Kick-off: snake robot for ladder climbing

A university robotics laboratory wants a snake robot that climbs a fixed vertical ladder by itself, for research into inspecting plant that people reach by ladder today. We expect to build two a year.

The ladder is given. It is steel, with round rungs 20 mm in diameter, 250 mm apart, and 478 mm clear between the rails. The robot carries itself and a forward camera, and no other load.

Targets:
- It stays on two rungs while its front goes for the next one, and takes a rung in 30 s or less.
- It holds its front 400 mm out level for 5 s while the operator looks for the rung.
- It hangs still for 10 minutes without any drive overheating.
- It slides over the rungs under its own weight, up and down, without catching.
- Lying straight, it passes through a 65 mm port and is no longer than 3 m, the length of the laboratory's set-up bench.
- It weighs no more than 6.5 kg, so that one person can hang it on the ladder.
- It runs from the laboratory's 24 V, 30 A bench supply. A tether is acceptable. The operator sees the camera's picture live.
- A failed joint is exchanged in the laboratory with hand tools, and with no soldering on the robot.

It works indoors, dry, at 10 to 30 °C, with ordinary workshop dust. Students will run it, drop it on the floor now and then, and want it back in use the same day.

Parts for one robot should cost no more than 15,000 euros. The laboratory pays from a research grant and can't stretch that.

We are a small prototype workshop. One technician builds the robot, and at two a year there is no money for moulds or special tooling.

Please come back with a layout, the load cases behind it, and an honest list of what still has to be tested.

## Design

**How much snake a ladder needs**

The rungs are the natural hold, so I let the body itself be the hook. It lies in a curve that goes over a rung, down behind the ladder and out again, and it climbs by passing that curve along its length. This needs bends in two planes.

I look at two joint layouts. A two-axis joint puts two servos in one link and needs a linkage or gears of our own to reach the cross. Single hinges, each turned 90° against the last, let the servo's own horn be the joint, so every joint is the same bought drive. With one technician and a fixed budget, the second wins.

With 70 mm from hinge to hinge, like axes repeat every 140 mm. At 90° a bend has a radius of 140 / (π/2) = 89 mm. I estimate that such a curve takes about 0.99 m of body for each rung. Two rungs then use 1.98 m. With 28 joints the robot is 27 × 70 + 134 = 2.02 m long, and nothing is left to reach with. With 36 it is 35 × 70 + 134 = 2.58 m, which leaves 0.6 m. More joints would fit on the 3 m bench, but each one costs a servo. I take 36.

**What one joint must do**

For the level reach, the sixth hinge lies 426 mm behind the head's tip and carries six modules of about 0.158 kg: 0.95 × 9.81 × 0.21 = 2.0 N m. I choose the Dynamixel XH430-V350: 24 V, 0.7 A and 3.3 N m at stall, 186°/s unloaded, with an absolute encoder and RS485 inside. I put its lasting torque at 0.8 N m, which is an estimate. Hanging should ask about 0.5 N m of the worst joint, and taking a rung about 2.1 N m for some seconds.

At 30 s a rung the body advances 33 mm/s. If a joint must go from straight to 90° within one link's travel, it has 2.1 s, or 42°/s. At 2.1 N m the servo still gives 186 × (1 − 2.1/3.3) = 68°/s.

The servo also sets the link's size. Its case reaches 35.25 mm behind its axis, the fork's base adds 2.5 mm, and the link's own mouth needs 28.6 mm to swing clear. That makes 66.4 mm, and the rest of the 70 is the root of the teeth. Sideways, the fork's arm ends 21.8 mm from the centre, its screw heads at 23.8, and a 1.6 mm wall brings the flats to 52 mm across. The round is 56 mm.

**The fork**

The bracket is 2.5 mm 5052 sheet, laser cut and bent twice. Six countersunk M2 screws centre it on the horn and carry 3.3 N m / (6 × 8 mm) = 69 N each at stall. The full torque twists the base between bend and screws: 3 × 3300 / (24 × 2.5²) = 66 MPa. In 2 mm sheet it would be 103 MPa, close to this alloy's shear yield of about 110, so 2.5 mm stays, in case a servo ever runs without its current limit.

The far arm is screwed to the servo's idler, so that both sides share the robot's 54 N. The idler can float 0.6 mm along its hub. I make the fork 0.3 mm wider inside than the 38 mm over horn and idler, and the idler follows its arm through a bend error of 0.3 mm either way. The holes are drilled in a jig after bending, so the bends don't move them. The arm screws are M2x4: past the arm they take 1.5 mm of thread, and the horn's stop 0.5 mm short of the servo's case.

**A skin that a rung can't catch**

A rubber or cloth sleeve is the obvious cover. At 26 mm from the centre a 90° bend lengthens one side by 26 × π/2 = 41 mm and shortens the other as much, on a 70 mm link. The short side would fold, and the folds would hook on a rung.

I use hard shells with combs instead. Each link behind the head carries six teeth on each of two sides, 2.4 mm wide, which run into 3 mm slots in the link ahead. On the flats the tips fall 2.5 mm over 7 mm, and the shoulder just ahead of each joint has a 20° ramp, so a rung rides up from either direction. The tips narrow to 1.2 mm and find their slots from 0.9 mm off.

In aluminium, shells and comb of this shape would grow from about 45 g a link to about 115 g. That is 2.5 kg over 36 links and breaks the mass limit. Printed plastic needs no moulds. A servo may reach 70 °C, where PLA is already soft, so all shells, combs and caps are ABS. The shells lie on their flat side, so the layers run along the cheek over the fork's arm. The combs stand on end, with beads from root to tip. The ring behind the comb is 2.8 mm thick on the comb's two sides, because one rung may carry the whole robot there. In line with the fork's arms it thins to 1.6 mm, which leaves room for the lead. A rung can press there too, and I have still to calculate that wall.

**Power through 36 hinges**

A lead on the surface, 23 mm off the axis, would have to give and take 36 mm at a right angle. So each lead crosses its joint on the axis, through the hollow idler. A turned PTFE liner with a 6.8 mm bore keeps it off the hub's edges, and a sintered nylon clip in the arm's slot holds it beyond. About 41 mm lies free between grips and twists with the joint.

Each joint has its own lead: two 1.5 mm² cores and a data pair. One end is a small board with a nylon plug body and the servo's bus plug, potted on the bench and held by two screws. The other ends in three small plugs that pass the hub one at a time. The board feeds its servo through a 2 A fuse and passes power and data on. All servos stalled would draw 36 × 0.7 = 25.2 A, inside the 30 A supply but above the 20 A that the power plugs bear for long. So the controller runs each servo in its current-based position mode, limited to 0.5 A. It sets this at every start, before the torque goes on, so that an exchanged servo has it too. All 36 stalled then draw 18 A, and each still gives about 3.3 × 0.5 / 0.7 = 2.4 N m, above the 2.1 that a rung asks.

**The two ends**

The camera makes 1.2 W inside an ABS dome. It stands on four brass standoffs and doesn't touch the dome. Its heat goes through the head board's copper and two aluminium spacers into the first servo. The picture leaves by radio. The glass window sits in the cap, which a narrow lug and two ribs let on one way only.

At the tail, a milled 6061 anchor and clamp squeeze an 8.8 mm rubber boot in an 8 mm bore round the 6 mm tether. The tether's cores end in a nylon socket block, so the last joint's lead is like all the others.

**Building and mending**

The robot goes together lying straight, head first. Each module gets its lead, then its fork, clip and comb. The fork slides over the nose ahead until it stops on the horn's boss, is screwed to horn and idler, and the lead is clipped and plugged in. Two shells close the link with two M2.5 screws each. To change a joint, I open its link and the next, pull the plugs and unscrew the two forks.

**Check against the brief**

- Two rungs held while reaching: the length allows it; to be tested.
- A rung in 30 s: the servo's speed allows it at a full 24 V, 42°/s against 68; the voltage lost along tether and leads must be worked out; to be tested.
- 400 mm held level for 5 s: 2.0 N m against 2.4 with the servos' current limited, but above the lasting torque; duration to be tested.
- Ten minutes hanging: 0.5 against 0.8 N m, both estimates; to be tested.
- Sliding without catching: to be tested, in both directions.
- 65 mm port: met, 56 mm.
- 3 m: met, 2.59 m with the tether's boot.
- 6.5 kg: met. The nominal mass is 5.5 kg, and a sum of the pieces comes nearer 5.8.
- 24 V, 30 A supply: met, 18 A with all servos stalled at their current limit, and 25.2 without it.
- Live picture: fitted; radio range near the steel to be tested.
- Workshop dust, a 30 °C room and drops on the floor: to be tested.
- Joint exchange without soldering on the robot: met, with hex keys and a plug at each end of the lead. Back in use the same day: not shown; an exchange must be timed and the spares listed.
- 15,000 euros: not costed, and neither are the fence and the mats; a priced parts list has to come before release. One bought servo type, printed shells, no moulds and no more than 36 joints serve it.

Weak spots that stay open: the servos have no brakes, so a power cut can let the robot fall. The laboratory has yet to say whether it can take that; if not, brakes or a backup supply are needed. A safety line would be wound round each rung that the body passes, so the floor under the ladder is fenced off and padded for every climb. Posts with a chain, and gym mats, are to go with the robot, but the model doesn't have them yet. The chain hangs 3 m out from the ladder, beyond the robot's 2.59 m laid out from the ladder's foot, and nobody goes inside it during a climb; what fall the forks then bear has to be tested. There are no hard stops, and in current-based position mode the servos don't heed position limits of their own; the controller keeps every goal within ±90°, so a fault in it can drive a joint too far. Stops, or a cut-off apart from the controller, must be added before release. The combs keep out only what is coarser than 3 mm. The leads are wearing parts of unknown life; a bending test must set when to exchange them. The power plugs are rated at 20 A lasting and 30 A peak, so without the current limit they would bear a full stall only briefly. A 15 A time-lag fuse at the supply isn't in the model yet. At 25.2 A it may take minutes to open, and at 18 A it may not open at all; both have to be tested, and if it opens too late for the plugs, a quicker cut-off must replace it. The limit leaves 18 A against 20 and 2.1 N m against 2.4. Both margins are thin, so the plugs' heat in closed shells and a rung taken at this limit have to be tested.

design.py (build123d, millimetres) builds the pieces and their assembly, and ends with product, the parts list, where each made piece names the folder of its shop programs. Its other words: bodies: what moves as one, the first standing still; joins: how the copies of a body hold; joints: a tree, each at 0 in the pose drawn; cables: drawn only; order: each copy with the way it comes from, and how far; show: about six seconds of the product at work; stands: false if it is held, hung or bolted down; mounted: what a wall, door or bench holds; yearly: how many are made in a year; spec: the ratings, loads, sizes and flows of such a product; drives: what moves each axis; tools: tool points with their payload. Part 1 of 2:

FILE: design.py
"""Ladder-climbing snake robot: 36 like joints, pitch and yaw in turn, under comb-toothed shells."""

from functools import cache
from math import cos, radians, sin, tan

from build123d import *


# A link's own frame: x runs toward the tail, its fork turns about y at x = 0, its servo's horn about z at x = LINK.
JOINTS = 36
LINK = 70
TRAVEL = 90  # each way from straight
RESERVE = 2  # the shells stay clear of each other so many degrees further
BODY_D = 56
FLATS = 52
WALL = 1.6
SEAM = 0.2
FIT = 0.2  # printed pocket round a metal part
RUN = 0.5  # between shells that move past each other
SWEEP = 1  # between shells that close on each other at a right angle
LEAD_IN = 0.5

# Screws: diameter, pitch, head diameter, head height, key; with their holes and inserts
M2 = (2, 0.4, 3.8, 2, 1.5)
M25 = (2.5, 0.45, 4.5, 2.5, 2)
M2_CONE, M25_CONE = (4.5, 1.3), (5.6, 1.5)  # ISO 10642: head diameter, key
M25_BUTTON = (4.7, 1.4, 1.5)  # ISO 7380: head diameter, head height, key
M2_CLEAR, M25_CLEAR, M25_SINK = 2.4, 2.9, 5.2
M2_CLOSE, M25_CLOSE = 2.2, 2.7  # ISO 273, fine
M25_INSERT = (3.5, 4)  # outside diameter, length
TAPPED, TAPPED_DEEP = 4.7, 6
TAP_DRILL, TAP_RUN_OUT = M25[0] - M25[1], 2 * M25[1]

# Servo, with its origin on the output axis: Dynamixel X430 case
SERVO_W, SERVO_L, SERVO_T, SERVO_NOSE, SERVO_CORNER = 28.5, 46.5, 34, 11.25, 2.5
SERVO_BACK = SERVO_NOSE - SERVO_L
SERVO_END = LINK + SERVO_BACK
HORN_D, HORN_T, HORN_PCD, HORN_SPAN = 20.5, 1.9, 16, 38  # each disc's face stands 2 off the case, and no screw may go deeper
ARM_SCREW_L = 4  # through the arm it takes 1.5 of thread, and stays 0.5 off the case
COLLAR_D, COLLAR_END = 13, 15.5  # only the discs' middle is sunk in the case
PILOT_D, PILOT_H = 8, 2  # the horn's centre boss
SHAFT_D, SHAFT_L = 8, 6
HUB_D, HUB_BORE, HUB_LIP_D, HUB_LIP_T, HUB_SUNK = 10, 8, 12, 0.8, 0.1
HUB_TOP = HORN_SPAN / 2 - HUB_SUNK
COVER_W, COVER_R, COVER_SCREWS = 25, 8.5, [(-15, -10), (-15, 10)]  # the back's cable cover, which carries the hub
IDLER_FLOAT = 0.6  # outward along its hub
SIDE_HOLES = [(x, z) for x in (-29, -5) for z in (-6, 6)]  # X430 side face, 12 x 24
SHELL_SCREWS = SIDE_HOLES[::3]  # each shell takes two of them, across the diagonal that leaves the cables' turn free
END_HOLES = [(y, z) for y in (-8, 8) for z in (-6, 6)]  # X430 end face: 16 across the case, 12 along the output axis
CASE_SCREWS = [(x, y) for x in (-32, 8) for y in (-11, 11)]  # X430 corners, 22 x 40
HORN_HOLES = [(HORN_PCD / 2 * cos(radians(45 * n + 22.5)), HORN_PCD / 2 * sin(radians(45 * n + 22.5))) for n in range(8)]
HORN_SCREWS = HORN_HOLES[:3] + HORN_HOLES[5:]  # the other two lie in the arm's slot
IDLER_SCREWS = HORN_HOLES[1:3] + HORN_HOLES[5:7]
BAY_FROM, BAY_TO, BAY_W, BAY_FLOOR, BAY_ROOF = -30.5, -20.5, 19, -8.5, -14.6  # socket bay and cable tunnel
PLUG_L, PLUG_W, PLUG_H, PLUG_PITCH, PLUG_KEY = 12, 3.8, 6.5, 2.5, 0.5  # JST EH, 4 pins
SOCKET_DEPTH, PLUG_PROUD = 4.7, 2.1  # the plug stops 0.3 short of the socket's floor
PLUG_TOP = PLUG_PROUD - BAY_FLOOR
SOCKET_X, SPARE_SOCKET_X = -28.4, -23
PLUG_GRIP = 0.04  # how much a nylon plug is tight in its socket

# Bracket. Both arms are slotted: one slides onto the horn's boss and stops on it, the other passes round the lead
SHEET, BEND_R, ARM_W = 2.5, 2.5, 24  # the base bears the servo's stall torque
FORK_PLAY = IDLER_FLOAT / 2  # it slides on with this, and the idler follows its arm over the bends' scatter of 0.3
HORN_FACE, IDLER_FACE = HORN_SPAN / 2, HORN_SPAN / 2 + FORK_PLAY
ARM_OUT = IDLER_FACE + SHEET
BASE = SERVO_END - SHEET
PILOT_SLOT, LEAD_SLOT, LEAD_SLOT_END, SLOT_MOUTH = PILOT_D + 0.1, 10, 24.4, (3, 1)  # the mouth's length, and its flare a side
PEG_HOLE, PEG_D, PEG_L, PEGS = 4, 3.8, 2.2, [(0, -7), (0, 7)]  # they locate the comb

# Shells and comb
NOSE_R = 21
NOSE_OFFSET = FLATS / 2 - NOSE_R
CHEEK_IN = SERVO_T / 2 + RUN
ARM_ROOM = ARM_W + 2 * RUN  # takes up the scatter of the bracket's bends
LEDGE, LEDGE_END = ARM_OUT + 0.1, 24  # the cheek bears on the arm's rim
SWEEP_R = BODY_D / 2 + SWEEP  # what the next link takes up at a right angle
TONGUE_R, TONGUE_FLARE = 16, 14  # round end of the cheek, and the angle at which it widens
TONGUE_HALF = TONGUE_R / cos(radians(TONGUE_FLARE))
FLARE = tan(radians(TONGUE_FLARE))
SHOULDER, SHOULDER_FLARE = LINK - TONGUE_HALF - RUN, TONGUE_FLARE + RESERVE
SHOULDER_RAMP, SHOULDER_DROP = 20, 2.5  # angle and depth of the ramp on which a rung rides up
RING = BASE + SEAM  # behind the comb the two shells meet
RING_WALL, CORNER_WALL, CORNER_TOP = 2.8, 2.4, 21.4  # the ring bears the robot's whole weight on one rung
SLOTS, GAP, TOOTH = 6, 3, 2.4
COMB_PITCH = GAP + TOOTH
SLOT_END, SLOT_RAMP, SLOT_RISE = LINK - 6, (LINK - 20, LINK - 10), 6
SEAT = 16.5  # floor of the slots and of the counterbores
TIP, ROOT = SEAT + SWEEP, FLATS / 2 + SWEEP
TAPER_L, TAPER_FLAT, TAPER_ROUND = 7, 2.5, 2  # the teeth fall toward their tips: length, and drop on the flat and beside it
POINT_W, POINT_L = 1.2, 3  # their flanks close to a point, which finds its slot from 0.9 off
MOUTH = 2.6  # the comb's mouth beyond the body's radius: it clears the corners of the nose
TAB_L, TAB_OUT, TAB_FROM, TAB_TO = 2.5, 19.3, 12.6, 16.2
BOSS_D = M25_SINK + 2 * WALL

# The harness is set out in a link's frame turned over: the idler's cheek lies toward +y, and the servo's back toward +z.
# A joint's lead: three loose round cores side by side. Each with its diameter and its side
POWER_D, PAIR_D, TAP_D = 2.1, 1.6, 1  # FEP over 0.05 strands: 1.5 mm2, a twisted pair of 0.08 mm2, 0.14 mm2
CORES = {"24 V": (POWER_D, 1), "data": (PAIR_D, 0), "0 V": (POWER_D, -1)}
SQUEEZE, LIP = 0.1, 0.2  # a groove is so much narrower than its core, and has a lip on each side
ROOM = 0.6  # between the shells or the comb and what stands on the tap board
CLIP_L, CLIP_W, CLIP_WALL, CLIP_LANE = 3.5, 12.6, 1.2, 3.1
CLIP_PLAY, SADDLE_L, SADDLE_NOSE = 0.1, 11, 0.8
CLIP_FACE = ARM_OUT + FIT
CLIP_X, CLIP_Y = LEAD_SLOT_END - LEAD_SLOT / 2, CLIP_FACE + CLIP_PLAY + POWER_D / 2  # where it holds the cores
LINER_D, LINER_BORE, LINER_L, LINER_FLANGE_D, LINER_FLANGE_T = HUB_BORE - 0.1, 6.8, 4.5, 9.2, 0.5
LINER_LIPS, LINER_LEAD_IN, LINER_PLAY = (0.3, 0.8), 0.15, 0.3  # radius at the tunnel's mouth and at the arm's

# The lead's servo end is one plug: tap board, plug body and bus plug. The board has the sockets for the lead from the link before
BOARD_T, TAP_T, BOARD_HOLE, CORE_BORE = 1.6, 1.2, M25_CLOSE, 1.8
TAP_FACE = SERVO_T / 2 + TAP_T
TAP_SCREWS = [(LINK + x, y) for x, y in CASE_SCREWS[:2]]
TAP_X, TAP_EAR = TAP_SCREWS[0][0], SERVO_W / 2 - TAP_SCREWS[1][1]
TAP_FROM, TAP_TO, TAP_SIDE, TAP_CORNER = 31.3, 49, 10, (1.3, 5)
TAP_EDGE = [(TAP_FROM, TAP_SIDE), (TAP_X - TAP_EAR, TAP_SIDE), (TAP_X - TAP_EAR, SERVO_W / 2), (TAP_X + TAP_EAR, SERVO_W / 2), (TAP_X + TAP_EAR, TAP_SIDE),
            (TAP_TO - TAP_CORNER[0], TAP_SIDE), (TAP_TO, TAP_SIDE - TAP_CORNER[1])]
TAP_OUTLINE = TAP_EDGE + [(x, -y) for x, y in reversed(TAP_EDGE)]
BULLET_D, BULLET_PIN_D, BULLET_PIN_L, BULLET_CUP_L = 2.7, 2, 6, 4  # 2 mm bullet contacts, which pass the hub one by one
BULLET_PAIR_L = 2 * BULLET_CUP_L + BULLET_PIN_L
BULLET_SLIT, BULLET_GRIP = (0.3, 5), 0.01  # the pin is slit and springs; it is drawn as it sits in its barrel
SLEEVE_D, SLEEVE_LAP, BED_W, BED_H = 3.3, 2, 2.2, 1.8  # shrink sleeve on a lead's contact; solder bed under a board's, up to its axis
BULLET_X, BULLET_Y, BULLET_Z = {"0 V": TAP_FROM + SLEEVE_D / 2, "24 V": 43.1}, -6, TAP_FACE + BED_H  # back of the board's contacts
GH_W, GH_L, GH_H, GH_PLUG, GH_DEPTH = 5.75, 4.05, 4.25, (3.75, 5.7, 3), 3.2  # JST GH, 2 pins, side entry
GH_AXIS, GH_OUT = GH_H / 2 - 0.3, GH_PLUG[1] - GH_DEPTH
GH_Y = -2  # the socket's mouth
CORE_X, CORE_LANE, CORE_BEND = 47, 3.6, 7  # the cores leave the board downward, and turn into the servo's tunnel
CORE_HOLES = {name: (CORE_X, hand * CORE_LANE) for name, (_, hand) in CORES.items()}
GRIP_END, TUNNEL_Z = CORE_X + CORE_BEND, SERVO_T / 2 - CORE_BEND
SERVO_PINS = {name: (1.5 - n) * PLUG_PITCH for n, name in enumerate(("0 V", "24 V", "D+", "D-"))}  # Dynamixel's pins 1 to 4
PIGTAIL_HOLES = {name: (40.4, 5.5 - 2 * n) for n, name in enumerate(SERVO_PINS)}
BAY_PLAY, PLUG_FLOAT, PLUG_SHOULDER = 0.4, 0.3, 1.2  # the plug body in the bay, and the bus plug in the body
GRIP_W, GRIP_LIP_L, WELL_W, WELL_DEPTH = 13, 2, 10.4, 1.5
BODY_PEG_D, BODY_PEGS = 1.8, [(46, -7.5), (46, 7.5)]

# Head
HEAD_SEAM, HEAD_WALL = 21, 3.6  # the wall bears the first servo's full push against a rung
LUG_X, LUG_L, LUG_IN, LUG_OUT, CAP_SEAT = 16, 9, 16.5, 21.5, 23.4
LUG_W, KEY_W, KEY_RIB = 13, 9, (1.8, 3)  # only the narrow lug goes between the cap's ribs
WINDOW_D, WINDOW_T, WINDOW_X, APERTURE = 16, 1, -4.4, 13
CAMERA_W, CAMERA_T, CAMERA_HOLES = 25, 1.6, 21
STANDOFF_L, STANDOFF_AF, STANDOFF_STUD, STANDOFF_TAPPED = 10, 4, 3, 4  # with the spacers they lead the camera's heat into the first servo's case
NUT_D, NUT_H, NUT_SPIGOT, NUT_HOLE = 4.2, 4, (2.8, 1.4), 2.9  # soldered into the head board, so that the standoffs go on after its screws
STANDOFFS = [(i * CAMERA_HOLES / 2, j * CAMERA_HOLES / 2) for i in (-1, 1) for j in (-1, 1)]
CAMERA_SOCKET, CAMERA_LEAD = (7, 4, 3), -2
LENS_D, LENS_L, LENS_BACK, LENS_HOLDER = 14, 14, 0.5, 3.5  # M12 lens in its holder
LENS_THREAD = (12, 0.5)  # S-mount: diameter, pitch
BOARD_W, BOARD_H, BOARD_CORNER, BOARD_EAR = 32, 38, 5, (21.4, 8)  # the ear's reach and half height
BOARD_EDGE = [(BOARD_EAR[0], BOARD_EAR[1]), (BOARD_W / 2 - BOARD_CORNER, BOARD_H / 2), (BOARD_CORNER - BOARD_W / 2, BOARD_H / 2), (-BOARD_W / 2, BOARD_H / 2 - BOARD_CORNER)]
BOARD_OUTLINE = BOARD_EDGE + [(x, -y) for x, y in reversed(BOARD_EDGE)]
BOARD_HOLES = [END_HOLES[0], END_HOLES[3]]
BOARD_INLET, INLET_Y = {"0 V": -4, "data": 0, "24 V": 4}, 19  # holes in the ear
BOARD_SOCKET = (0, 15)  # for the camera
PH_SOCKET, PH_PLUG, PH_PITCH, PH_OFFSET, PH_MATED = (5.9, 4.5, 6), (4.8, 3.4, 6.5), 2, 0.55, 8  # JST PH, 2 pins, top entry
SPACER_SLEEVE_D = 5  # outer diameter
SPACER_SLEEVE_BORE = 2.7  # clearance bore
SPACER_SLEEVE_L = 5  # length
SPACER_SLEEVE_EDGE = 0.2  # edge break
CAMERA_X = SERVO_END - SPACER_SLEEVE_L - BOARD_T - NUT_H - STANDOFF_L - CAMERA_T

# Tail
TAIL_DOME, TAIL_SEAM, TAIL_END, TAIL_WALL = 34, 41, 58, 5
TAIL_ROW = (-18.5, -12, 12, 18.5)
TAIL_SQUARE = 16
TAIL_SEAT, CAP_SINK = 16, 2.6
ANCHOR_W, FLANGE_H, FLANGE_T, GRIP_D, GRIP_GAP = 22, 43, 5, 8, 0.3  # the tail cap's holes still fit when the gap is drawn shut
FLANGE_END = SERVO_END + FLANGE_T
ANCHOR_END = TAIL_END - TAIL_WALL
TAIL_ROW_X = SERVO_END + FLANGE_T / 2
CLAMP_X, CLAMP_SPAN, NOTCH_W = 44.4, 15, 7
BLOCK_FROM, BLOCK_TO, BLOCK_Y, BLOCK_L, BLOCK_BASE, BLOCK_WALL = FLANGE_END + FIT, 50.5, -10, 10, 2, 0.9  # the tether's socket block
BLOCK_X, BLOCK_Z = {"0 V": 42.8, "data": 44.5, "24 V": 47.2}, ANCHOR_W / 2 + BLOCK_BASE + (SLEEVE_D + FIT) / 2
BLOCK_SHELF, BLOCK_SCREW = BLOCK_Z + (SLEEVE_D + FIT) / 2 + BLOCK_WALL, (46.5, 5)
TETHER_D, BOOT_D, BOOT_FROM, BOOT_OUT = 6, 8.8, 42, 4
COUPLING_D, COUPLING_BODY_D, COUPLING_L, COUPLING_NUT_L, COUPLING_BOOT_L = 24, 19, 42, 16, 26
COUPLING_END = COUPLING_L + COUPLING_BOOT_L

# Ladder
RUNG_D, RUNG_PITCH, RUNGS, RAIL_D, RAIL_SPAN, RAIL_H, LADDER_WALL = 20, 250, 5, 34, 512, 1450, 2
RUNG_LEVELS = [k * RUNG_PITCH for k in range(1, RUNGS + 1)]

HEAD_AT, HEAD_TURN = (-2, -53, 1243.3), (78, 45, -111)
BENDS = [38, -16, -24, 58, 9, 81, 60, 24, -82, -27, 83, -14, -31, 80, 62, -38, -36, 58,
         0, 21, 33, -81, 25, 85, -25, -66, -65, 40, 69, -46, -27, 54, 39, 58, 47, -6]
STEADY = 17  # the link between the two upper hooks, from which the joints are counted out both ways
COUPLING_AT, COUPLING_LEAN = (-62, -17, 357), -5
TETHER_CURL = [((-78, 36, 346), (-1, 0, 0.15)), ((-93, 36, 380), (0, 0, 1))]  # round the tail's end
TETHER_LOOP = [((-85, 24, 440), (0.05, -0.2, 1)), ((-88, 14, 498), (-0.1, -0.1, 1)), ((-88, 0, 513.5), (0.2, -1, 0)), ((-82, -14, 498), (0.3, 0, -1))]  # over the rung
TETHER_DROP = [((-37, -24, 194), (0.25, -0.1, -1)), ((40, -90, 20), (0.6, -0.7, -0.5)), ((110, -170, 3), (0.6, -0.7, 0))]

LOW = (Align.CENTER, Align.CENTER, Align.MIN)
HIGH = (Align.CENTER, Align.CENTER, Align.MAX)
CORNER = (Align.MIN, Align.MIN, Align.MIN)
BESIDE = (Align.MIN, Align.MIN, Align.CENTER)
FROM_LEFT = (Align.MIN, Align.CENTER)
HALVES = [Rot(0, 0, 0), Rot(180, 0, 0)]  # the horn's side of the fork, and the idler's
OUTWARD, FORWARD, BACKWARD = Rot(-90, 0, 0), Rot(0, -90, 0), Rot(0, 90, 0)  # z turned along y, toward the head, toward the tail


def side(y):
    """The plane across y, with u along x and v along z; what is drawn on it is extruded outward by a negative amount."""
    return Plane.XZ.offset(-y)


def section(x, inset=0, above=-BODY_D):
    """The body's outline at x, a circle with four flats, as far as it lies above y."""
    with BuildSketch(Plane.YZ.offset(x)) as outline:
        Circle(BODY_D / 2 - inset)
        Rectangle(FLATS - 2 * inset, FLATS - 2 * inset, mode=Mode.INTERSECT)
        with Locations((above, 0)):
            Rectangle(2 * BODY_D, BODY_D, align=FROM_LEFT, mode=Mode.INTERSECT)
    return outline.sketch


def flank(plane, inset):
    """The outline of the nose's side, from the centre of its rounded corner outward."""
    with BuildSketch(plane) as outline:
        with Locations((-NOSE_OFFSET, 0)):
            Circle(BODY_D / 2 - inset)
        Rectangle(NOSE_R - inset, SERVO_T - 2 * inset, align=FROM_LEFT, mode=Mode.INTERSECT)
    return outline.sketch


def nose(inset=0):
    """Half of the nose beyond the servo's axis: the body's side, led round a corner to the tip."""
    corner = (LINK + NOSE_OFFSET, NOSE_OFFSET, 0)
    with BuildPart() as half:
        with Locations((LINK, SEAM / 2, 0)):
            Box(NOSE_OFFSET, NOSE_OFFSET - SEAM / 2, SERVO_T - 2 * inset, align=BESIDE)
        extrude(flank(Plane(corner, x_dir=(0, 1, 0), z_dir=(-1, 0, 0)), inset), NOSE_OFFSET)
        tip = Plane(corner, x_dir=(1, 0, 0), z_dir=(0, -1, 0))
        revolve(flank(tip, inset), Axis(corner, (0, 0, 1)), 90)
        extrude(flank(tip, inset), NOSE_OFFSET - SEAM / 2)
    return half.part


def dome(x, inset, way):
    """Half a ball with the body's flats, closing the body at x toward the head (-1) or the tail (1)."""
    with BuildPart() as ball:
        with BuildSketch(Plane.XY):
            with Locations((x, 0)):
                Circle(BODY_D / 2 - inset)
                Rectangle(BODY_D, BODY_D, align=(Align.MIN if way > 0 else Align.MAX, Align.MIN), mode=Mode.INTERSECT)
        revolve(axis=Axis.X)
        with Locations((x, 0, 0)):
            Box(2 * BODY_D, FLATS - 2 * inset, FLATS - 2 * inset, mode=Mode.INTERSECT)
    return ball.part


def shoulder(inset=0):
    """What lies before the shoulder. It follows the next link's cheek at a right angle, and its edge falls all round at a shallow ramp."""
    lean = radians(SHOULDER_FLARE)
    with BuildPart() as ramp:
        for back in (LINK / 2, inset):
            drop = SHOULDER_DROP + inset - back * tan(radians(SHOULDER_RAMP))
            with BuildSketch(Plane((SHOULDER - back, 0, 0), x_dir=(-sin(lean), cos(lean), 0), z_dir=(cos(lean), sin(lean), 0))):
                Ellipse((BODY_D / 2 - drop) / cos(lean), BODY_D / 2 - drop)
                Rectangle((FLATS - 2 * drop) / cos(lean), FLATS - 2 * drop, mode=Mode.INTERSECT)
        loft(ruled=True)
    return ramp.part


@cache
def cheek():
    """The round-ended side of the fork, which covers the bracket's arm and the lead where it crosses the axis."""
    with BuildPart() as cover:
        extrude(section(0, above=CHEEK_IN), RING)
        with BuildSketch(Plane.YZ):
            Circle(BODY_D / 2)
            with Locations((CHEEK_IN, 0)):
                Rectangle(FLATS / 2 - CHEEK_IN, BODY_D, align=(Align.MIN, Align.MIN), mode=Mode.INTERSECT)
        revolve(axis=Axis((0, 0, 0), (0, -1, 0)), revolution_arc=180)
        with BuildSketch(side(0)):  # the tongue
            root, wide = -TONGUE_R * sin(radians(TONGUE_FLARE)), TONGUE_HALF + FLARE * RING
            narrow = TONGUE_HALF + FLARE * root
            with BuildLine():
                Polyline((root, -narrow), (RING, -wide), (RING, wide), (root, narrow))
                ThreePointArc((root, narrow), (-TONGUE_R, 0), (root, -narrow))
            make_face()
        extrude(amount=-BODY_D, mode=Mode.INTERSECT)
        with BuildPart(mode=Mode.SUBTRACT):  # room for the arm, the idler screws' heads and the cables
            with BuildSketch(side(CHEEK_IN)):
                Circle(ARM_ROOM / 2)
                Rectangle(RING, ARM_ROOM, align=FROM_LEFT)
            extrude(amount=-BODY_D)
            extrude(section(-RING, WALL), 2 * RING, mode=Mode.INTERSECT)
            with BuildSketch(side(LEDGE)):  # ledge over the arm's rim, far from the cores
                Circle(ARM_ROOM / 2)
                Rectangle(LEDGE_END, ARM_ROOM, align=FROM_LEFT)
                Circle(HORN_D / 2, mode=Mode.SUBTRACT)
                Rectangle(RING, HORN_D, align=FROM_LEFT, mode=Mode.SUBTRACT)
            extrude(amount=-BODY_D, mode=Mode.SUBTRACT)
        with Locations((BASE - TAB_L - FIT, 0, 0)):  # notch that locks the comb's tabs
            Box(2 * TAB_L, TAB_OUT + FIT, 2 * (TAB_TO + FIT), align=BESIDE, mode=Mode.SUBTRACT)
    return cover.part


def slot_floor(inset=0):
    """What lies under the long slots: their floor rises toward the nose."""
    low, high, end = SEAT - inset, SEAT + SLOT_RISE - inset, SLOT_END + inset
    with BuildSketch(Plane.XY) as plan:
        Polygon((SLOT_RAMP[0] + inset / 2, low), (2 * LINK, low), (2 * LINK, BODY_D), (end, BODY_D), (end, high), (SLOT_RAMP[1] + inset / 2, high), align=None)
    return plan.sketch


@cache
def servo_shell(start):
    """Half of the shell round a servo, open at start: ring, shoulders, slotted side and nose."""
    screws = [(LINK + x, z) for x, z in SHELL_SCREWS]
    with BuildPart() as shell:
        extrude(section(start, above=SEAM / 2), LINK - start)
        with BuildPart(mode=Mode.SUBTRACT):  # flats over which the next link's cheeks swing, and the ramps down to them
            with Locations((RING, 0, SERVO_T / 2)):
                Box(LINK, BODY_D / 2, BODY_D / 4, align=CORNER)
            add(shoulder(), mode=Mode.SUBTRACT)
            mirror(about=Plane.XY)
        add(nose())
        with BuildPart(mode=Mode.SUBTRACT):  # hollow of the nose, which runs on under the slots
            extrude(section(start, WALL, 0), LINK - start)
            extrude(slot_floor(WALL), SERVO_T / 2 - WALL, both=True, mode=Mode.INTERSECT)
            add(nose(WALL))
            with Locations((SLOT_RAMP[0] + WALL / 2, 0, 0)):
                Box(LINK - SLOT_RAMP[0] - WALL / 2, SEAT - WALL, SERVO_T - 2 * WALL, align=BESIDE)
            with BuildSketch(side(0)):  # boss of the screw, with a web back to the slots' floor
                with Locations(screws[1]):
                    Circle(BOSS_D / 2)
                    Rectangle(LINK, 2 * WALL, align=(Align.MAX, Align.CENTER))
                with Locations((LINK + NOSE_OFFSET, 0)):  # web that passes a knock on the nose to the servo
                    Rectangle(FLATS, WALL, align=FROM_LEFT)
            extrude(amount=-BODY_D, mode=Mode.SUBTRACT)
        with BuildPart(mode=Mode.SUBTRACT):  # hollow of the ring, in which the lead makes its quarter turn to the tap board
            extrude(section(start, WALL, 0), LINK - start)
            Box(2 * LINK, BODY_D, ARM_ROOM, mode=Mode.INTERSECT)
            with BuildPart():
                extrude(section(start, CORNER_WALL, 0), LINK - start)
                Box(2 * LINK, BODY_D, CORNER_TOP, align=LOW, mode=Mode.INTERSECT)
            extrude(section(start, RING_WALL, 0), LINK - start)
            add(shoulder(WALL), mode=Mode.INTERSECT)
            with BuildSketch(side(0)):  # wall round the slots, and boss of the screw
                with Locations((LINK, 0)):
                    Circle(SWEEP_R + WALL)
                    Rectangle(2 * LINK, SERVO_T + 2 * FIT, mode=Mode.INTERSECT)
                with Locations(screws[0]):
                    Circle(BOSS_D / 2)
            extrude(amount=-BODY_D, mode=Mode.SUBTRACT)
        with BuildSketch(Plane.XY):  # pocket for the servo, with its lead-in
            front = LINK + SERVO_NOSE + FIT
            Polygon((SERVO_END, 0), (front + LEAD_IN, 0), (front, LEAD_IN), (front, SERVO_W / 2), (SERVO_END, SERVO_W / 2), align=None)
        extrude(amount=SERVO_T / 2 + FIT, both=True, mode=Mode.SUBTRACT)
        with BuildPart(mode=Mode.SUBTRACT):  # long slots, which take the next link's teeth; they start on an arch
            with BuildSketch(side(SEAT)):
                with GridLocations(1, COMB_PITCH, 1, SLOTS):
                    Rectangle(2 * LINK, GAP)
                with Locations((LINK, 0)):
                    Circle(SWEEP_R, mode=Mode.INTERSECT)
            extrude(amount=-BODY_D)
            extrude(slot_floor(), SERVO_T, both=True, mode=Mode.SUBTRACT)
        with Locations(side(SEAT)), Locations(*screws):
            Cylinder(M25_SINK / 2, BODY_D, align=HIGH, mode=Mode.SUBTRACT)
            Cylinder(M25_CLOSE / 2, BODY_D, mode=Mode.SUBTRACT)
    return shell.part


def make_link_shell():
    with BuildPart() as shell:
        add(servo_shell(RING))
        add(cheek())
    return shell.part


def make_comb():
    with BuildPart() as comb:
        with BuildSketch(Plane.XY):  # the body's round, tapered toward the tips so that a rung rides up on them
            Polygon((TIP, 0), (BASE, 0), (BASE, BODY_D / 2), (TIP + TAPER_L, BODY_D / 2), (TIP, BODY_D / 2 - TAPER_ROUND), align=None)
        revolve(axis=Axis.X)
        with BuildSketch(Plane.XZ):  # its flats, likewise
            Polygon((TIP, 0), (BASE, 0), (BASE, FLATS / 2), (TIP + TAPER_L, FLATS / 2), (TIP, FLATS / 2 - TAPER_FLAT), align=None)
            mirror(about=Plane.XZ)
        extrude(amount=SERVO_T / 2, both=True, mode=Mode.INTERSECT)
        chamfer(comb.faces().sort_by(Axis.X)[-1].edges().filter_by(Axis.Z), LEAD_IN)  # clear of the bracket's bends
        with BuildSketch(Plane.XY):  # mouth, in which the nose before it turns
            Circle(BODY_D / 2 + MOUTH)
            Rectangle(FLATS / 2 + MOUTH, BODY_D, align=FROM_LEFT, mode=Mode.INTERSECT)
        revolve(axis=Axis.Y, mode=Mode.SUBTRACT)
        with BuildSketch(Plane.XY):  # gaps between the teeth, and beside the outer ones
            wide = (COMB_PITCH - POINT_W) / 2
            with GridLocations(1, COMB_PITCH, 1, SLOTS + 1):
                Polygon((TIP, -wide), (TIP + POINT_L, -GAP / 2), (ROOT, -GAP / 2), (ROOT, GAP / 2), (TIP + POINT_L, GAP / 2), (TIP, wide), align=None)
            Circle(SWEEP_R, mode=Mode.INTERSECT)
        extrude(amount=BODY_D, both=True, mode=Mode.SUBTRACT)
        with Locations(*[(BASE - TAB_L / 2, 0, way * (TAB_FROM + TAB_TO) / 2) for way in (-1, 1)]):
            Box(TAB_L, 2 * TAB_OUT, TAB_TO - TAB_FROM)
        low, high = SERVO_T / 2 - ROOM, BULLET_Z + SLEEVE_D / 2 + ROOM
        with Locations(*[(BASE, 0, way * (low + high) / 2) for way in (-1, 1)]):  # grooves for the tap board's edge and the return plug, either way up
            Box(2 * (BASE - TAP_FROM + ROOM), BODY_D, high - low, mode=Mode.SUBTRACT)
        with BuildSketch(Plane.YZ.offset(BASE)):
            with Locations(*PEGS):
                Circle(PEG_D / 2)
        extrude(amount=PEG_L)
        chamfer(comb.faces().group_by(Axis.X)[-1].edges(), LEAD_IN)
    return comb.part


def arm(slot, end, screws, hole):
    """An arm of the fork, with a round-ended slot from its tip to end, and the holes for its screws."""
    mouth = -ARM_W / 2 + SLOT_MOUTH[0]
    with BuildSketch() as outline:
        Circle(ARM_W / 2)
        Rectangle(LINK, ARM_W, align=FROM_LEFT)
        with Locations((end - ARM_W, 0)):
            SlotOverall(2 * ARM_W, slot, mode=Mode.SUBTRACT)
        Polygon((mouth, -slot / 2), (mouth, slot / 2), (-ARM_W / 2, slot / 2 + SLOT_MOUTH[1]), (-ARM_W / 2, -slot / 2 - SLOT_MOUTH[1]), align=None, mode=Mode.SUBTRACT)
        with Locations(*screws):
            Circle(hole / 2, mode=Mode.SUBTRACT)
    return outline.sketch


def make_bracket():
    """The cones of the countersunk screws centre and clock it on the horn and on the next servo, without play."""
    with BuildPart() as bracket:
        with BuildSketch(Plane.XY) as fork:
            with Locations((-ARM_W / 2, (HORN_FACE - IDLER_FACE) / 2)):
                Rectangle(SERVO_END + ARM_W / 2, HORN_FACE + IDLER_FACE + 2 * SHEET, align=FROM_LEFT)
                Rectangle(BASE + ARM_W / 2, HORN_FACE + IDLER_FACE, align=FROM_LEFT, mode=Mode.SUBTRACT)
            fillet(fork.vertices().group_by(Axis.X)[1], BEND_R)
            fillet(fork.vertices().group_by(Axis.X)[-1], BEND_R + SHEET)
        extrude(amount=ARM_W / 2, both=True)
        with BuildPart(mode=Mode.INTERSECT):  # the arms, on the X430 horn and idler
            with Locations((BASE - BEND_R, 0, 0)):
                Box(LINK, BODY_D, BODY_D, align=(Align.MIN, Align.CENTER, Align.CENTER))
            extrude(side(0) * arm(PILOT_SLOT, PILOT_SLOT / 2, HORN_SCREWS, M2_CLOSE), -BODY_D)
            extrude(side(0) * arm(LEAD_SLOT, LEAD_SLOT_END, IDLER_SCREWS, M2_CLEAR), BODY_D)
        with Locations(*[Pos(x, HORN_FACE + SHEET, z) * OUTWARD for x, z in HORN_SCREWS]):
            CounterSinkHole(M2_CLOSE / 2, M2_CONE[0] / 2, SHEET, 90)
        with Locations(*[Pos(BASE, y, z) * FORWARD for y, z in END_HOLES]):  # the base, on the X430 end face
            CounterSinkHole(M25_CLOSE / 2, M25_CONE[0] / 2, SHEET, 90)
        with Locations(*[Pos(BASE, y, z) * FORWARD for y, z in PEGS]):
            Hole(PEG_HOLE / 2, SHEET)
    return bracket.part


def make_lead_clip():
    """It lines the slot of the idler's arm, keeps the hub's liner down, and grips each core in a groove of its own. The idler's rim keeps it in."""
    end, nose = LEAD_SLOT_END - CLIP_PLAY, LINER_FLANGE_D / 2 + RUN
    with BuildPart() as clip:
        with BuildSketch(side(IDLER_FACE)):  # lining
            with Locations((end - ARM_W, 0)):
                SlotOverall(2 * ARM_W, LEAD_SLOT - 2 * CLIP_PLAY)
            with Locations((-HUB_BORE / 2, 0)):
                Rectangle(LINK, ARM_W, align=FROM_LEFT, mode=Mode.INTERSECT)
        extrude(amount=IDLER_FACE - CLIP_FACE)
        with BuildSketch(Plane.XY):  # saddle over which the cores leave the hub
            with BuildLine():
                Polyline((nose, IDLER_FACE + SADDLE_NOSE), (nose, IDLER_FACE), (-HUB_BORE, IDLER_FACE), (-HUB_BORE, CLIP_FACE), (nose + SADDLE_L, CLIP_FACE))
                TangentArc((nose + SADDLE_L, CLIP_FACE), (nose, IDLER_FACE + SADDLE_NOSE), tangent=(-1, 0))
            make_face()
        extrude(amount=HUB_BORE / 2, both=True, mode=Mode.SUBTRACT)
        with Locations((nose, HUB_TOP + LINER_FLANGE_T + LINER_PLAY, 0)):  # step over the liner's flange
            Box(ARM_W, SHEET, ARM_W, align=(Align.MAX, Align.MAX, Align.CENTER), mode=Mode.SUBTRACT)
        with Locations((end, IDLER_FACE, 0)):  # flange under the arm
            Box(end - HORN_D / 2 - RUN, CLIP_WALL, CLIP_W, align=(Align.MAX, Align.MAX, Align.CENTER))
        with BuildSketch(Plane.YZ.offset(CLIP_X)):  # bar over the arm; each core snaps in past two lips
            with Locations((CLIP_FACE, 0)):
                Rectangle(FLATS / 2 - WALL - FIT - CLIP_FACE, CLIP_W, align=FROM_LEFT)
            for d, hand in CORES.values():
                with Locations((CLIP_Y, -hand * CLIP_LANE)):
                    Circle((d - SQUEEZE) / 2, mode=Mode.SUBTRACT)
                    Rectangle(POWER_D, d - 2 * LIP, align=FROM_LEFT, mode=Mode.SUBTRACT)
        extrude(amount=CLIP_L / 2, both=True)
    return clip.part


def make_hub_liner():
    """A slippery sleeve with rounded mouths, which keeps the cores off the hub's edges. Its flange lies on the hub at z = 0."""
    with BuildPart() as liner:
        Cylinder(LINER_D / 2, LINER_L, align=HIGH)
        chamfer(liner.faces().sort_by(Axis.Z)[0].edges(), LINER_LEAD_IN)
        Cylinder(LINER_FLANGE_D / 2, LINER_FLANGE_T, align=LOW)
        Hole(LINER_BORE / 2)
        for end, radius in zip((0, -1), LINER_LIPS):
            fillet(liner.faces().sort_by(Axis.Z)[end].inner_wires()[0].edges(), radius)
    return liner.part


def make_tap_board():
    with BuildPart() as board:
        with BuildSketch() as outline:
            Polygon(*reversed(TAP_OUTLINE), align=None)
            fillet([corner for corner in outline.vertices() if abs(abs(corner.X - TAP_X) - TAP_EAR) < FIT and abs(corner.Y) < SERVO_W / 2], LEAD_IN)
            with Locations(*TAP_SCREWS):
                Circle(BOARD_HOLE / 2, mode=Mode.SUBTRACT)
            with Locations(*BODY_PEGS):
                Circle((BODY_PEG_D + FIT) / 2, mode=Mode.SUBTRACT)
            with Locations(CORE_HOLES["24 V"], CORE_HOLES["0 V"]):
                Circle(CORE_BORE / 2, mode=Mode.SUBTRACT)
        extrude(amount=TAP_T)
    return board.part


def make_plug_body():
    """It hangs under the tap board, leads it into the servo's bay and pushes the bus plug home.

    It grips each core all round its quarter bend, so that neither twist nor pull reaches the solder; its wells are then potted.
    """
    start, end, floor, plug = LINK + BAY_FROM + BAY_PLAY, LINK + BAY_TO - BAY_PLAY, BAY_PLAY - BAY_FLOOR, LINK + SOCKET_X
    with BuildPart() as plug_body:
        with Locations((start, 0, floor)):
            Box(end - start, BAY_W - 2 * BAY_PLAY, SERVO_T / 2 - floor, align=(Align.MIN, Align.CENTER, Align.MIN))
        chamfer(plug_body.faces().sort_by(Axis.Z)[0].edges().filter_by(Axis.X), 2 * LEAD_IN)
        with Locations((end, 0, floor)):  # tongue under the servo's cover
            Box(GRIP_END - end, GRIP_W, -BAY_ROOF - BAY_PLAY - floor, align=(Align.MIN, Align.CENTER, Align.MIN))
        with Locations((plug, 0, PLUG_TOP)):  # pocket of the bus plug, and the shaft for its wires
            Box(PLUG_W + 2 * (PLUG_KEY + PLUG_FLOAT), PLUG_L + 2 * PLUG_FLOAT, PLUG_H, align=HIGH, mode=Mode.SUBTRACT)
            Box(PLUG_W, PLUG_L - 2 * PLUG_SHOULDER, PLUG_H, align=LOW, mode=Mode.SUBTRACT)
        with Locations((plug, 0, PLUG_TOP + WALL)):
            Box(PLUG_W, PLUG_L + 2 * PLUG_FLOAT, PLUG_H, align=LOW, mode=Mode.SUBTRACT)
        for d, hand in CORES.values():
            with BuildSketch(side(hand * CORE_LANE)):  # groove round the bend, open below
                with Locations((GRIP_END, SERVO_T / 2)):
                    Rectangle(CORE_BEND + d / 2, SERVO_T, align=(Align.MAX, Align.MAX))
                    Circle(CORE_BEND - d / 2, mode=Mode.SUBTRACT)
            extrude(amount=(d - SQUEEZE) / 2, both=True, mode=Mode.SUBTRACT)
            with BuildSketch(Plane.YZ.offset(GRIP_END)):  # lips at its mouth, past which the core snaps in
                with Locations((hand * CORE_LANE, floor)):
                    Rectangle(d, TUNNEL_Z - floor, align=(Align.CENTER, Align.MIN))
                    Rectangle(d - 2 * LIP, POWER_D, align=(Align.CENTER, Align.MIN), mode=Mode.SUBTRACT)
                with Locations((hand * CORE_LANE, TUNNEL_Z)):
                    Circle(d / 2 - SQUEEZE / 4, mode=Mode.SUBTRACT)
            extrude(amount=-GRIP_LIP_L)
        with Locations((CORE_X, 0, SERVO_T / 2)):  # well round the cores' joints
            Box(POWER_D + 2 * FIT, WELL_W, WELL_DEPTH, align=HIGH, mode=Mode.SUBTRACT)
        with BuildSketch(Plane.XY.offset(SERVO_T / 2)):
            with Locations(*BODY_PEGS):
                Circle(BODY_PEG_D / 2)
        extrude(amount=TAP_T - FIT)
        chamfer(plug_body.faces().group_by(Axis.Z)[-1].edges(), FIT)
    return plug_body.part


def head_shell(lug_w):
    """A servo's shell, drawn on to the cap's seam, with a lug that reaches into the cap."""
    start = HEAD_SEAM + SEAM
    with BuildPart() as shell:
        add(servo_shell(start))
        with BuildPart():  # thick wall before the tap board
            extrude(section(start, above=SEAM / 2), TAP_FROM - ROOM - start)
            extrude(section(start, HEAD_WALL, 0), TAP_FROM - start, mode=Mode.SUBTRACT)
        with BuildSketch(Plane.XY):
            tip, root = LUG_X - LUG_L / 2, start + WALL
            Polygon((tip, LUG_IN), (root, LUG_IN), (root + FLATS / 2 - WALL - LUG_IN, FLATS / 2 - WALL), (start, FLATS / 2 - WALL), (start, LUG_OUT),
                    (tip + LEAD_IN, LUG_OUT), (tip, LUG_OUT - LEAD_IN), align=None)
        extrude(amount=lug_w / 2, both=True)
        with Locations(side(LUG_IN)), Locations((LUG_X, 0)):
            Cylinder(M25_INSERT[0] / 2, LUG_OUT - LUG_IN, align=HIGH, mode=Mode.SUBTRACT)
    return shell.part


def make_head_shell():
    return head_shell(LUG_W)


def make_keyed_head_shell():
    with BuildPart() as shell:
        add(head_shell(KEY_W))
        with Locations((TAP_X - WALL, SEAM / 2, SERVO_T / 2 + FIT)):  # prop on the servo's front: on the wrong side it meets the tap board
            Box(2 * WALL, TAP_SIDE, FLATS / 2 - WALL - SERVO_T / 2 - FIT, align=(Align.CENTER, Align.MIN, Align.MIN))
    return shell.part


def make_head_cap():
    with BuildPart() as cap:
        add(dome(HEAD_SEAM, 0, -1))
        with BuildPart(mode=Mode.SUBTRACT):
            add(dome(HEAD_SEAM, WALL, -1))
            Box(2 * LINK, 2 * LUG_OUT, BODY_D, mode=Mode.INTERSECT)  # pads on which the shells' lugs bear
            with Locations(*[(HEAD_SEAM - LUG_L / 2, LUG_OUT, way * (KEY_W / 2 + FIT + KEY_RIB[0] / 2)) for way in (-1, 1)]):  # ribs that key it
                Box(LUG_L - 2 * LEAD_IN, 2 * KEY_RIB[1], KEY_RIB[0], mode=Mode.SUBTRACT)
            with Locations((WINDOW_X + WALL, 0, 0)):  # floor under the window
                Box(BODY_D, BODY_D, BODY_D, align=(Align.MAX, Align.CENTER, Align.CENTER), mode=Mode.SUBTRACT)
        with Locations(Plane.YZ.offset(WINDOW_X)):
            Cylinder(WINDOW_D / 2 + FIT, BODY_D, align=HIGH, mode=Mode.SUBTRACT)
            Cylinder(APERTURE / 2, 4 * WALL, mode=Mode.SUBTRACT)
        with Locations(*[turn * Pos(LUG_X, 0, CAP_SEAT) for turn in (Rot(90, 0, 0), Rot(-90, 0, 0))]):
            Cylinder(M25_SINK / 2, BODY_D, align=LOW, mode=Mode.SUBTRACT)
            Cylinder(M25_CLEAR / 2, 4 * WALL, mode=Mode.SUBTRACT)
    return cap.part


def make_head_board():
    with BuildPart() as board:
        with BuildSketch():
            Polygon(*BOARD_OUTLINE, align=None)
            with Locations(*BOARD_HOLES):
                Circle(BOARD_HOLE / 2, mode=Mode.SUBTRACT)
            with Locations(*STANDOFFS):
                Circle(NUT_HOLE / 2, mode=Mode.SUBTRACT)
            with Locations((INLET_Y, BOARD_INLET["24 V"]), (INLET_Y, BOARD_INLET["0 V"])):
                Circle(CORE_BORE / 2, mode=Mode.SUBTRACT)
        extrude(amount=BOARD_T)
    return board.part


def make_tail_shell():
    screws = [(TAIL_ROW_X, z) for z in TAIL_ROW]
    with BuildPart() as shell:
        extrude(section(RING, above=SEAM / 2), TAIL_DOME - RING)
        add(dome(TAIL_DOME, 0, 1))
        with Locations((RING, SEAM / 2, 0)):
            Box(TAIL_SEAM - RING, BODY_D, BODY_D, align=BESIDE, mode=Mode.INTERSECT)
        with BuildPart(mode=Mode.SUBTRACT):
            extrude(section(RING, WALL, 0), TAIL_DOME - RING)
            add(dome(TAIL_DOME, WALL, 1))
            Box(2 * LINK, BODY_D, FLANGE_H + 2 * FIT, mode=Mode.INTERSECT)  # the wall is solid over the ends of the anchor's flange
            with BuildSketch(side(ANCHOR_W / 2)):  # pads that bear on the anchor
                with Locations((RING, ARM_ROOM / 2)):
                    Rectangle(LINK, BODY_D, align=(Align.MIN, Align.MIN))
                with Locations((SERVO_END + FIT, TAIL_ROW[2] - BOSS_D / 2)):
                    Rectangle(LINK, BODY_D, align=(Align.MIN, Align.MIN))
                mirror(about=Plane.XZ)
            extrude(amount=-BODY_D, mode=Mode.SUBTRACT)
        add(cheek())
        with Locations(side(TAIL_SEAT)), Locations(*screws):
            Cylinder(M25_SINK / 2, BODY_D, align=HIGH, mode=Mode.SUBTRACT)
            Cylinder(M25_CLEAR / 2, 2 * (TAIL_SEAT - ANCHOR_W / 2), mode=Mode.SUBTRACT)
    return shell.part


def make_tail_cap():
    with BuildPart() as cap:
        add(dome(TAIL_DOME, 0, 1))
        with Locations(((TAIL_SEAM + SEAM + TAIL_END) / 2, 0, 0)):
            Box(TAIL_END - TAIL_SEAM - SEAM, BODY_D, BODY_D, mode=Mode.INTERSECT)
        with BuildPart(mode=Mode.SUBTRACT):
            add(dome(TAIL_DOME, WALL, 1))
            Box(2 * ANCHOR_END, BODY_D, BODY_D, mode=Mode.INTERSECT)
        with Locations(Plane.YZ.offset(TAIL_END)):
            Hole(BOOT_D / 2 + FIT, TAIL_WALL)
            with GridLocations(TAIL_SQUARE, TAIL_SQUARE, 2, 2):
                CounterBoreHole(M25_CLEAR / 2, M25_SINK / 2, CAP_SINK, TAIL_WALL)
    return cap.part


def tapped_hole(depth):
    """An M2.5 thread down from z = 0, and the drilled hole beyond it."""
    with BuildPart() as hole:
        Cylinder(M25[0] / 2, depth, align=HIGH)
        Cylinder(TAP_DRILL / 2, depth + TAP_RUN_OUT, align=HIGH)
    return hole.part


def jaw(start):
    """One half of the tether clamp, below the body's axis, with two tapped holes for the tail cap."""
    with BuildPart() as half:
        with BuildSketch(Plane.YZ.offset(start)):
            with Locations((0, -GRIP_GAP / 2)):
                Rectangle(ANCHOR_W, (ANCHOR_W - GRIP_GAP) / 2, align=(Align.CENTER, Align.MAX))
            Circle(GRIP_D / 2, mode=Mode.SUBTRACT)
        extrude(amount=ANCHOR_END - start)
        with Locations(Plane.YZ.offset(ANCHOR_END)), Locations((0, -TAIL_SQUARE / 2)), GridLocations(TAIL_SQUARE, 1, 2, 1):
            add(tapped_hole(TAPPED), mode=Mode.SUBTRACT)
    return half.part


def make_tether_anchor():
    with BuildPart() as anchor:
        with BuildSketch(Plane.YZ.offset(SERVO_END)):  # flange, with a notch through which the tether's cores leave on the horn's side
            Rectangle(ANCHOR_W, FLANGE_H)
            Circle(GRIP_D / 2, mode=Mode.SUBTRACT)
            Rectangle(ANCHOR_W, NOTCH_W, align=FROM_LEFT, mode=Mode.SUBTRACT)
        extrude(amount=FLANGE_T)
        add(jaw(FLANGE_END))
        with Locations(*[Pos(SERVO_END, y, z) * FORWARD for y, z in END_HOLES],  # as on the X430 end face
                       *[half * Pos(TAIL_ROW_X, ANCHOR_W / 2, z) * OUTWARD for half in HALVES for z in TAIL_ROW],
                       *[Pos(CLAMP_X, way * CLAMP_SPAN / 2, -GRIP_GAP / 2) for way in (-1, 1)]):
            add(tapped_hole(TAPPED_DEEP), mode=Mode.SUBTRACT)
        with Locations(HALVES[1] * Pos(*BLOCK_SCREW, ANCHOR_W / 2)):
            add(tapped_hole(TAPPED), mode=Mode.SUBTRACT)
    return anchor.part


def make_tether_clamp():
    with BuildPart() as clamp:
        add(jaw(FLANGE_END + RUN))
        with Locations((CLAMP_X, 0, 0)), GridLocations(1, CLAMP_SPAN, 1, 2):
            Cylinder(M25_CLEAR / 2, ANCHOR_W, mode=Mode.SUBTRACT)
    return clamp.part


def make_socket_block():
    """It holds the tether's three contacts for the last joint's lead. It lies on the anchor's jaw, and its flange keeps it from turning."""
    face, bore = ANCHOR_W / 2, SLEEVE_D + FIT
    with BuildPart() as block:
        with Locations((BLOCK_FROM, 0, face)):
            Box(BLOCK_TO - BLOCK_FROM, -2 * BLOCK_Y, BLOCK_BASE, align=(Align.MIN, Align.CENTER, Align.MIN))
        with Locations((BLOCK_FROM, BLOCK_Y, face)):
            Box(BLOCK_TO - BLOCK_FROM, BLOCK_L, BLOCK_SHELF - face, align=CORNER)
        chamfer(block.faces().sort_by(Axis.Z)[-1].edges().sort_by(Axis.X)[-1], WALL)
        with Locations(side(BLOCK_Y + BLOCK_L)), Locations((BLOCK_X["0 V"], BLOCK_Z), (BLOCK_X["24 V"], BLOCK_Z)):
            Cylinder(bore / 2, BLOCK_L, align=LOW, mode=Mode.SUBTRACT)
        with Locations((*BLOCK_SCREW, face + BLOCK_BASE)):
            CounterSinkHole(M25_CLOSE / 2, M25_CONE[0] / 2, BLOCK_BASE, 90)
    return block.part


# Bought pieces


def cover_outline():
    with BuildSketch(Plane.XY.offset(BAY_ROOF)) as outline:
        Circle(COVER_R)
        Rectangle(-BAY_TO, COVER_W, align=(Align.MAX, Align.CENTER))
    return outline.sketch

def make_servo():
    with BuildPart() as case:
        with BuildSketch():
            with Locations((SERVO_BACK, 0)):
                RectangleRounded(SERVO_L, SERVO_W, SERVO_CORNER, align=FROM_LEFT)
        extrude(amount=SERVO_T / 2, both=True)
        with Locations((0, 0, COLLAR_END - 0.1)):
            Cylinder(COLLAR_D / 2 + 0.3, SERVO_T, align=LOW, mode=Mode.SUBTRACT)
        with Locations((0, 0, COLLAR_END)):
            Cylinder(SHAFT_D / 2 + 0.03, SHAFT_L + 0.1, align=HIGH, mode=Mode.SUBTRACT)
        extrude(cover_outline(), -SERVO_T, mode=Mode.SUBTRACT)
        with BuildSketch(Plane.XY.offset(BAY_FLOOR)):  # tunnel from the sockets to the hub
            Polygon((BAY_TO, -BAY_W / 2), (0, -HUB_BORE / 2), (0, HUB_BORE / 2), (BAY_TO, BAY_W / 2), align=None)
            Circle(HUB_BORE / 2)
        extrude(amount=BAY_ROOF - BAY_FLOOR, mode=Mode.SUBTRACT)
        with Locations(((BAY_FROM + BAY_TO) / 2, 0, BAY_FLOOR)):
            Box(BAY_TO - BAY_FROM, BAY_W, SERVO_T, align=HIGH, mode=Mode.SUBTRACT)
        with Locations((SOCKET_X, 0, BAY_FLOOR), (SPARE_SOCKET_X, 0, BAY_FLOOR)):
            Box(PLUG_W, PLUG_L - PLUG_GRIP, SOCKET_DEPTH, align=LOW, mode=Mode.SUBTRACT)
            with Locations((PLUG_W / 2, 0, 0)):  # keyway
                Box(2 * PLUG_KEY, PLUG_PITCH, SOCKET_DEPTH, align=LOW, mode=Mode.SUBTRACT)
        with Locations(side(SERVO_W / 2 - TAPPED / 2), side(TAPPED / 2 - SERVO_W / 2)), Locations(*SIDE_HOLES):
            Cylinder(M25[0] / 2, TAPPED, mode=Mode.SUBTRACT)
        with Locations(Plane.YZ.offset(SERVO_BACK)), Locations(*END_HOLES):
            Cylinder(M25[0] / 2, TAPPED, align=LOW, mode=Mode.SUBTRACT)
        with Locations((0, 0, SERVO_T / 2)), Locations(*CASE_SCREWS):
            Hole(M2[2] / 2, 1)
        with Locations((0, 0, -SERVO_T / 2)), Locations(*CASE_SCREWS):  # the corners take screws from the back
            Cylinder(M25[0] / 2, TAPPED, align=LOW, mode=Mode.SUBTRACT)
    return case.part


def make_servo_cover():
    """The servo's cable cover. With it off, the sockets and the whole tunnel lie open."""
    with BuildPart() as cover:
        extrude(cover_outline(), -SERVO_T / 2 - BAY_ROOF)
        with Locations((0, 0, 0.1 - COLLAR_END)):
            Cylinder(COLLAR_D / 2 + 0.3, SERVO_T, align=HIGH, mode=Mode.SUBTRACT)
        with Locations((0, 0, -HUB_TOP)):  # hollow hub on which the idler runs, and the lip that keeps it on
            Cylinder(HUB_D / 2, HUB_TOP + BAY_ROOF, align=LOW)
            Cylinder(HUB_LIP_D / 2, HUB_LIP_T, align=LOW)
        Hole(HUB_BORE / 2)
        with BuildSketch(Plane.XY.offset(-SERVO_T / 2)):  # sockets of its own two captive screws
            with Locations(*COVER_SCREWS):
                RegularPolygon(M2[4] / 2, 6, major_radius=False)
        extrude(amount=M2[4], mode=Mode.SUBTRACT)
    return cover.part


def disc():
    """What horn and idler share: a disc with eight M2 holes, its outer face up, and a collar."""
    with BuildPart() as plate:
        with BuildSketch(Plane.XY.offset(HORN_SPAN / 2)):
            Circle(HORN_D / 2)
            with Locations(*HORN_HOLES):
                Circle(M2[0] / 2, mode=Mode.SUBTRACT)
        extrude(amount=-HORN_T)
        chamfer(plate.faces().sort_by(Axis.Z)[-1].outer_wire().edges(), LEAD_IN)
        with Locations((0, 0, COLLAR_END)):
            Cylinder(COLLAR_D / 2, HORN_SPAN / 2 - HORN_T - COLLAR_END, align=LOW)
    return plate.part


def make_horn():
    with BuildPart() as horn:
        add(disc())
        with Locations((0, 0, COLLAR_END)):
            Cylinder(SHAFT_D / 2, SHAFT_L, align=HIGH)
        with Locations((0, 0, HORN_SPAN / 2)):
            Cylinder(PILOT_D / 2, PILOT_H, align=LOW)
        chamfer(horn.faces().sort_by(Axis.Z)[-1].edges(), LEAD_IN)
        with BuildSketch(Plane.XY.offset(HORN_SPAN / 2 + PILOT_H)):  # socket of the centre screw
            RegularPolygon(M25[4] / 2, 6, major_radius=False)
        extrude(amount=-M25[4], mode=Mode.SUBTRACT)
    return horn.part


def make_idler():
    with BuildPart() as idler:
        add(disc())
        with Locations((0, 0, HORN_SPAN / 2)):
            CounterBoreHole(HUB_D / 2 + 0.04, HUB_LIP_D / 2 + 0.1, HUB_SUNK + HUB_LIP_T + IDLER_FLOAT)
    return idler.part


def make_plug():
    with BuildPart() as plug:
        Box(PLUG_W, PLUG_L, PLUG_H, align=HIGH)
        with Locations((PLUG_W / 2, 0, 0)):  # key
            Box(2 * PLUG_KEY, PLUG_PITCH, PLUG_H, align=HIGH)
    return plug.part


def bullet(pin):
    """A pin or a barrel, with its back at z = 0."""
    length = BULLET_CUP_L + BULLET_PIN_L
    with BuildPart() as contact:
        if pin:
            Cylinder(BULLET_D / 2, BULLET_CUP_L, align=LOW)
            Cylinder(BULLET_PIN_D / 2, length, align=LOW)
            chamfer(contact.faces().sort_by(Axis.Z)[-1].edges(), LEAD_IN)
            with Locations((0, 0, length)):
                Box(BULLET_SLIT[0], BULLET_D, BULLET_SLIT[1], align=HIGH, mode=Mode.SUBTRACT)
        else:
            Cylinder(BULLET_D / 2, length, align=LOW)
            with Locations((0, 0, length)):
                Hole((BULLET_PIN_D - BULLET_GRIP) / 2, BULLET_PIN_L + FIT)
    return contact.part


def make_board_contact(pin):
    """It lies along its land, in a bed of solder."""
    with BuildPart() as contact:
        add(bullet(pin))
        with Locations((0, BED_H, 0)):
            Box(BED_W, BED_H - BULLET_PIN_D / 2, BULLET_CUP_L + (0 if pin else BULLET_PIN_L), align=(Align.CENTER, Align.MAX, Align.MIN))
    return contact.part


def make_lead_contact(pin):
    """Its shrink sleeve covers all but the pin, and laps onto the core."""
    with BuildPart() as contact:
        with BuildSketch(Plane.XY.offset(-SLEEVE_LAP)):
            Circle(SLEEVE_D / 2)
            Circle(POWER_D / 2, mode=Mode.SUBTRACT)
        extrude(amount=SLEEVE_LAP + BULLET_CUP_L + (0 if pin else BULLET_PIN_L))
        add(bullet(pin))
    return contact.part


def make_data_socket():
    """It stands on z = 0, with its mouth at y = 0."""
    with BuildPart() as socket:
        Box(GH_W, GH_L, GH_H, align=(Align.CENTER, Align.MAX, Align.MIN))
        with Locations((0, 0, GH_AXIS)):
            Box(GH_PLUG[0] - PLUG_GRIP, 2 * GH_DEPTH, GH_PLUG[2], mode=Mode.SUBTRACT)
    return socket.part


def make_data_plug():
    with BuildPart() as plug:
        with Locations((0, -GH_DEPTH, GH_AXIS)):
            Box(*GH_PLUG, align=(Align.CENTER, Align.MIN, Align.CENTER))
        with Locations((0, 0, GH_H)):  # thumb piece of its latch
            Box(GH_PLUG[0] / 2, GH_OUT, GH_H / 2, align=(Align.CENTER, Align.MIN, Align.MAX))
    return plug.part


def make_camera_socket():
    with BuildPart() as socket:
        Box(*PH_SOCKET, align=LOW)
        with Locations((0, 0, PH_MATED)):
            Box(PH_PLUG[0] - PLUG_GRIP, *PH_PLUG[1:], align=HIGH, mode=Mode.SUBTRACT)
            with Locations((0, PH_PLUG[1] / 2, 0)):  # keyway
                Box(PH_PITCH / 2, PH_SOCKET[1] - PH_PLUG[1], PH_PLUG[2], align=HIGH, mode=Mode.SUBTRACT)
    return socket.part


def make_camera_plug():
    with BuildPart() as plug:
        with Locations((0, 0, PH_MATED)):
            Box(*PH_PLUG, align=HIGH)
            Box(*PH_SOCKET[:2], PH_MATED - PH_SOCKET[2], align=HIGH)
            with Locations((0, PH_PLUG[1] / 2, 0)):  # key
                Box(PH_PITCH / 2, PH_SOCKET[1] - PH_PLUG[1], PH_PLUG[2], align=HIGH)
    return plug.part


def make_button_screw(size, head, length):
    head_d, head_h, key = head
    with BuildPart() as screw:
        Cylinder(head_d / 2, head_h, align=LOW)
        fillet(screw.faces().sort_by(Axis.Z)[-1].edges(), head_h - FIT)
        Cylinder(size[0] / 2, length, align=HIGH)
        with BuildSketch(Plane.XY.offset(head_h)):
            RegularPolygon(key / 2, 6, major_radius=False)
        extrude(amount=-0.55 * head_h, mode=Mode.SUBTRACT)
    return screw.part


def make_countersunk_screw(size, head, length):
    d, (cone, key) = size[0], head
    with BuildPart() as screw:
        Cone(d / 2, cone / 2, (cone - d) / 2, align=HIGH)
        Cylinder(d / 2, length, align=HIGH)
        with BuildSketch():
            RegularPolygon(key / 2, 6, major_radius=False)
        extrude(amount=-0.4 * d, mode=Mode.SUBTRACT)
    return screw.part


def make_screw(size, length):
    d, _, head_d, head_h, key = size
    with BuildPart() as screw:
        Cylinder(head_d / 2, head_h, align=LOW)
        Cylinder(d / 2, length, align=HIGH)
        with BuildSketch(Plane.XY.offset(head_h)):
            RegularPolygon(key / 2, 6, major_radius=False)
        extrude(amount=-0.55 * head_h, mode=Mode.SUBTRACT)
    return screw.part


def make_sleeve(outer, bore, length):
    """An insert, from z = 0 down."""
    with BuildPart() as sleeve:
        Cylinder(outer / 2, length, align=HIGH)
        Hole(bore / 2)
    return sleeve.part


def make_spacer_sleeve_sleeve():
    with BuildPart() as sleeve:
        Cylinder(SPACER_SLEEVE_D / 2, SPACER_SLEEVE_L, align=(Align.CENTER, Align.CENTER, Align.MIN))
        chamfer(sleeve.edges().filter_by(GeomType.CIRCLE), SPACER_SLEEVE_EDGE)
        Cylinder(SPACER_SLEEVE_BORE / 2, SPACER_SLEEVE_L, align=(Align.CENTER, Align.CENTER, Align.MIN), mode=Mode.SUBTRACT)
    return sleeve.part


def make_standoff():
    with BuildPart() as standoff:
        with BuildSketch():
            RegularPolygon(STANDOFF_AF / 2, 6, major_radius=False, rotation=30)
        extrude(amount=STANDOFF_L)
        with Locations((0, 0, STANDOFF_L)):
            Hole(M2[0] / 2, STANDOFF_TAPPED)
        Cylinder(M2[0] / 2, STANDOFF_STUD, align=HIGH)
    return standoff.part


def make_solder_nut():
    with BuildPart() as nut:
        Cylinder(NUT_D / 2, NUT_H, align=LOW)
        Cylinder(NUT_SPIGOT[0] / 2, NUT_SPIGOT[1], align=HIGH)
        chamfer(nut.faces().sort_by(Axis.Z)[0].edges(), FIT)
        Hole(M2[0] / 2)
    return nut.part


def make_window():
    with BuildPart() as window:
        Cylinder(WINDOW_D / 2, WINDOW_T, align=LOW)
    return window.part
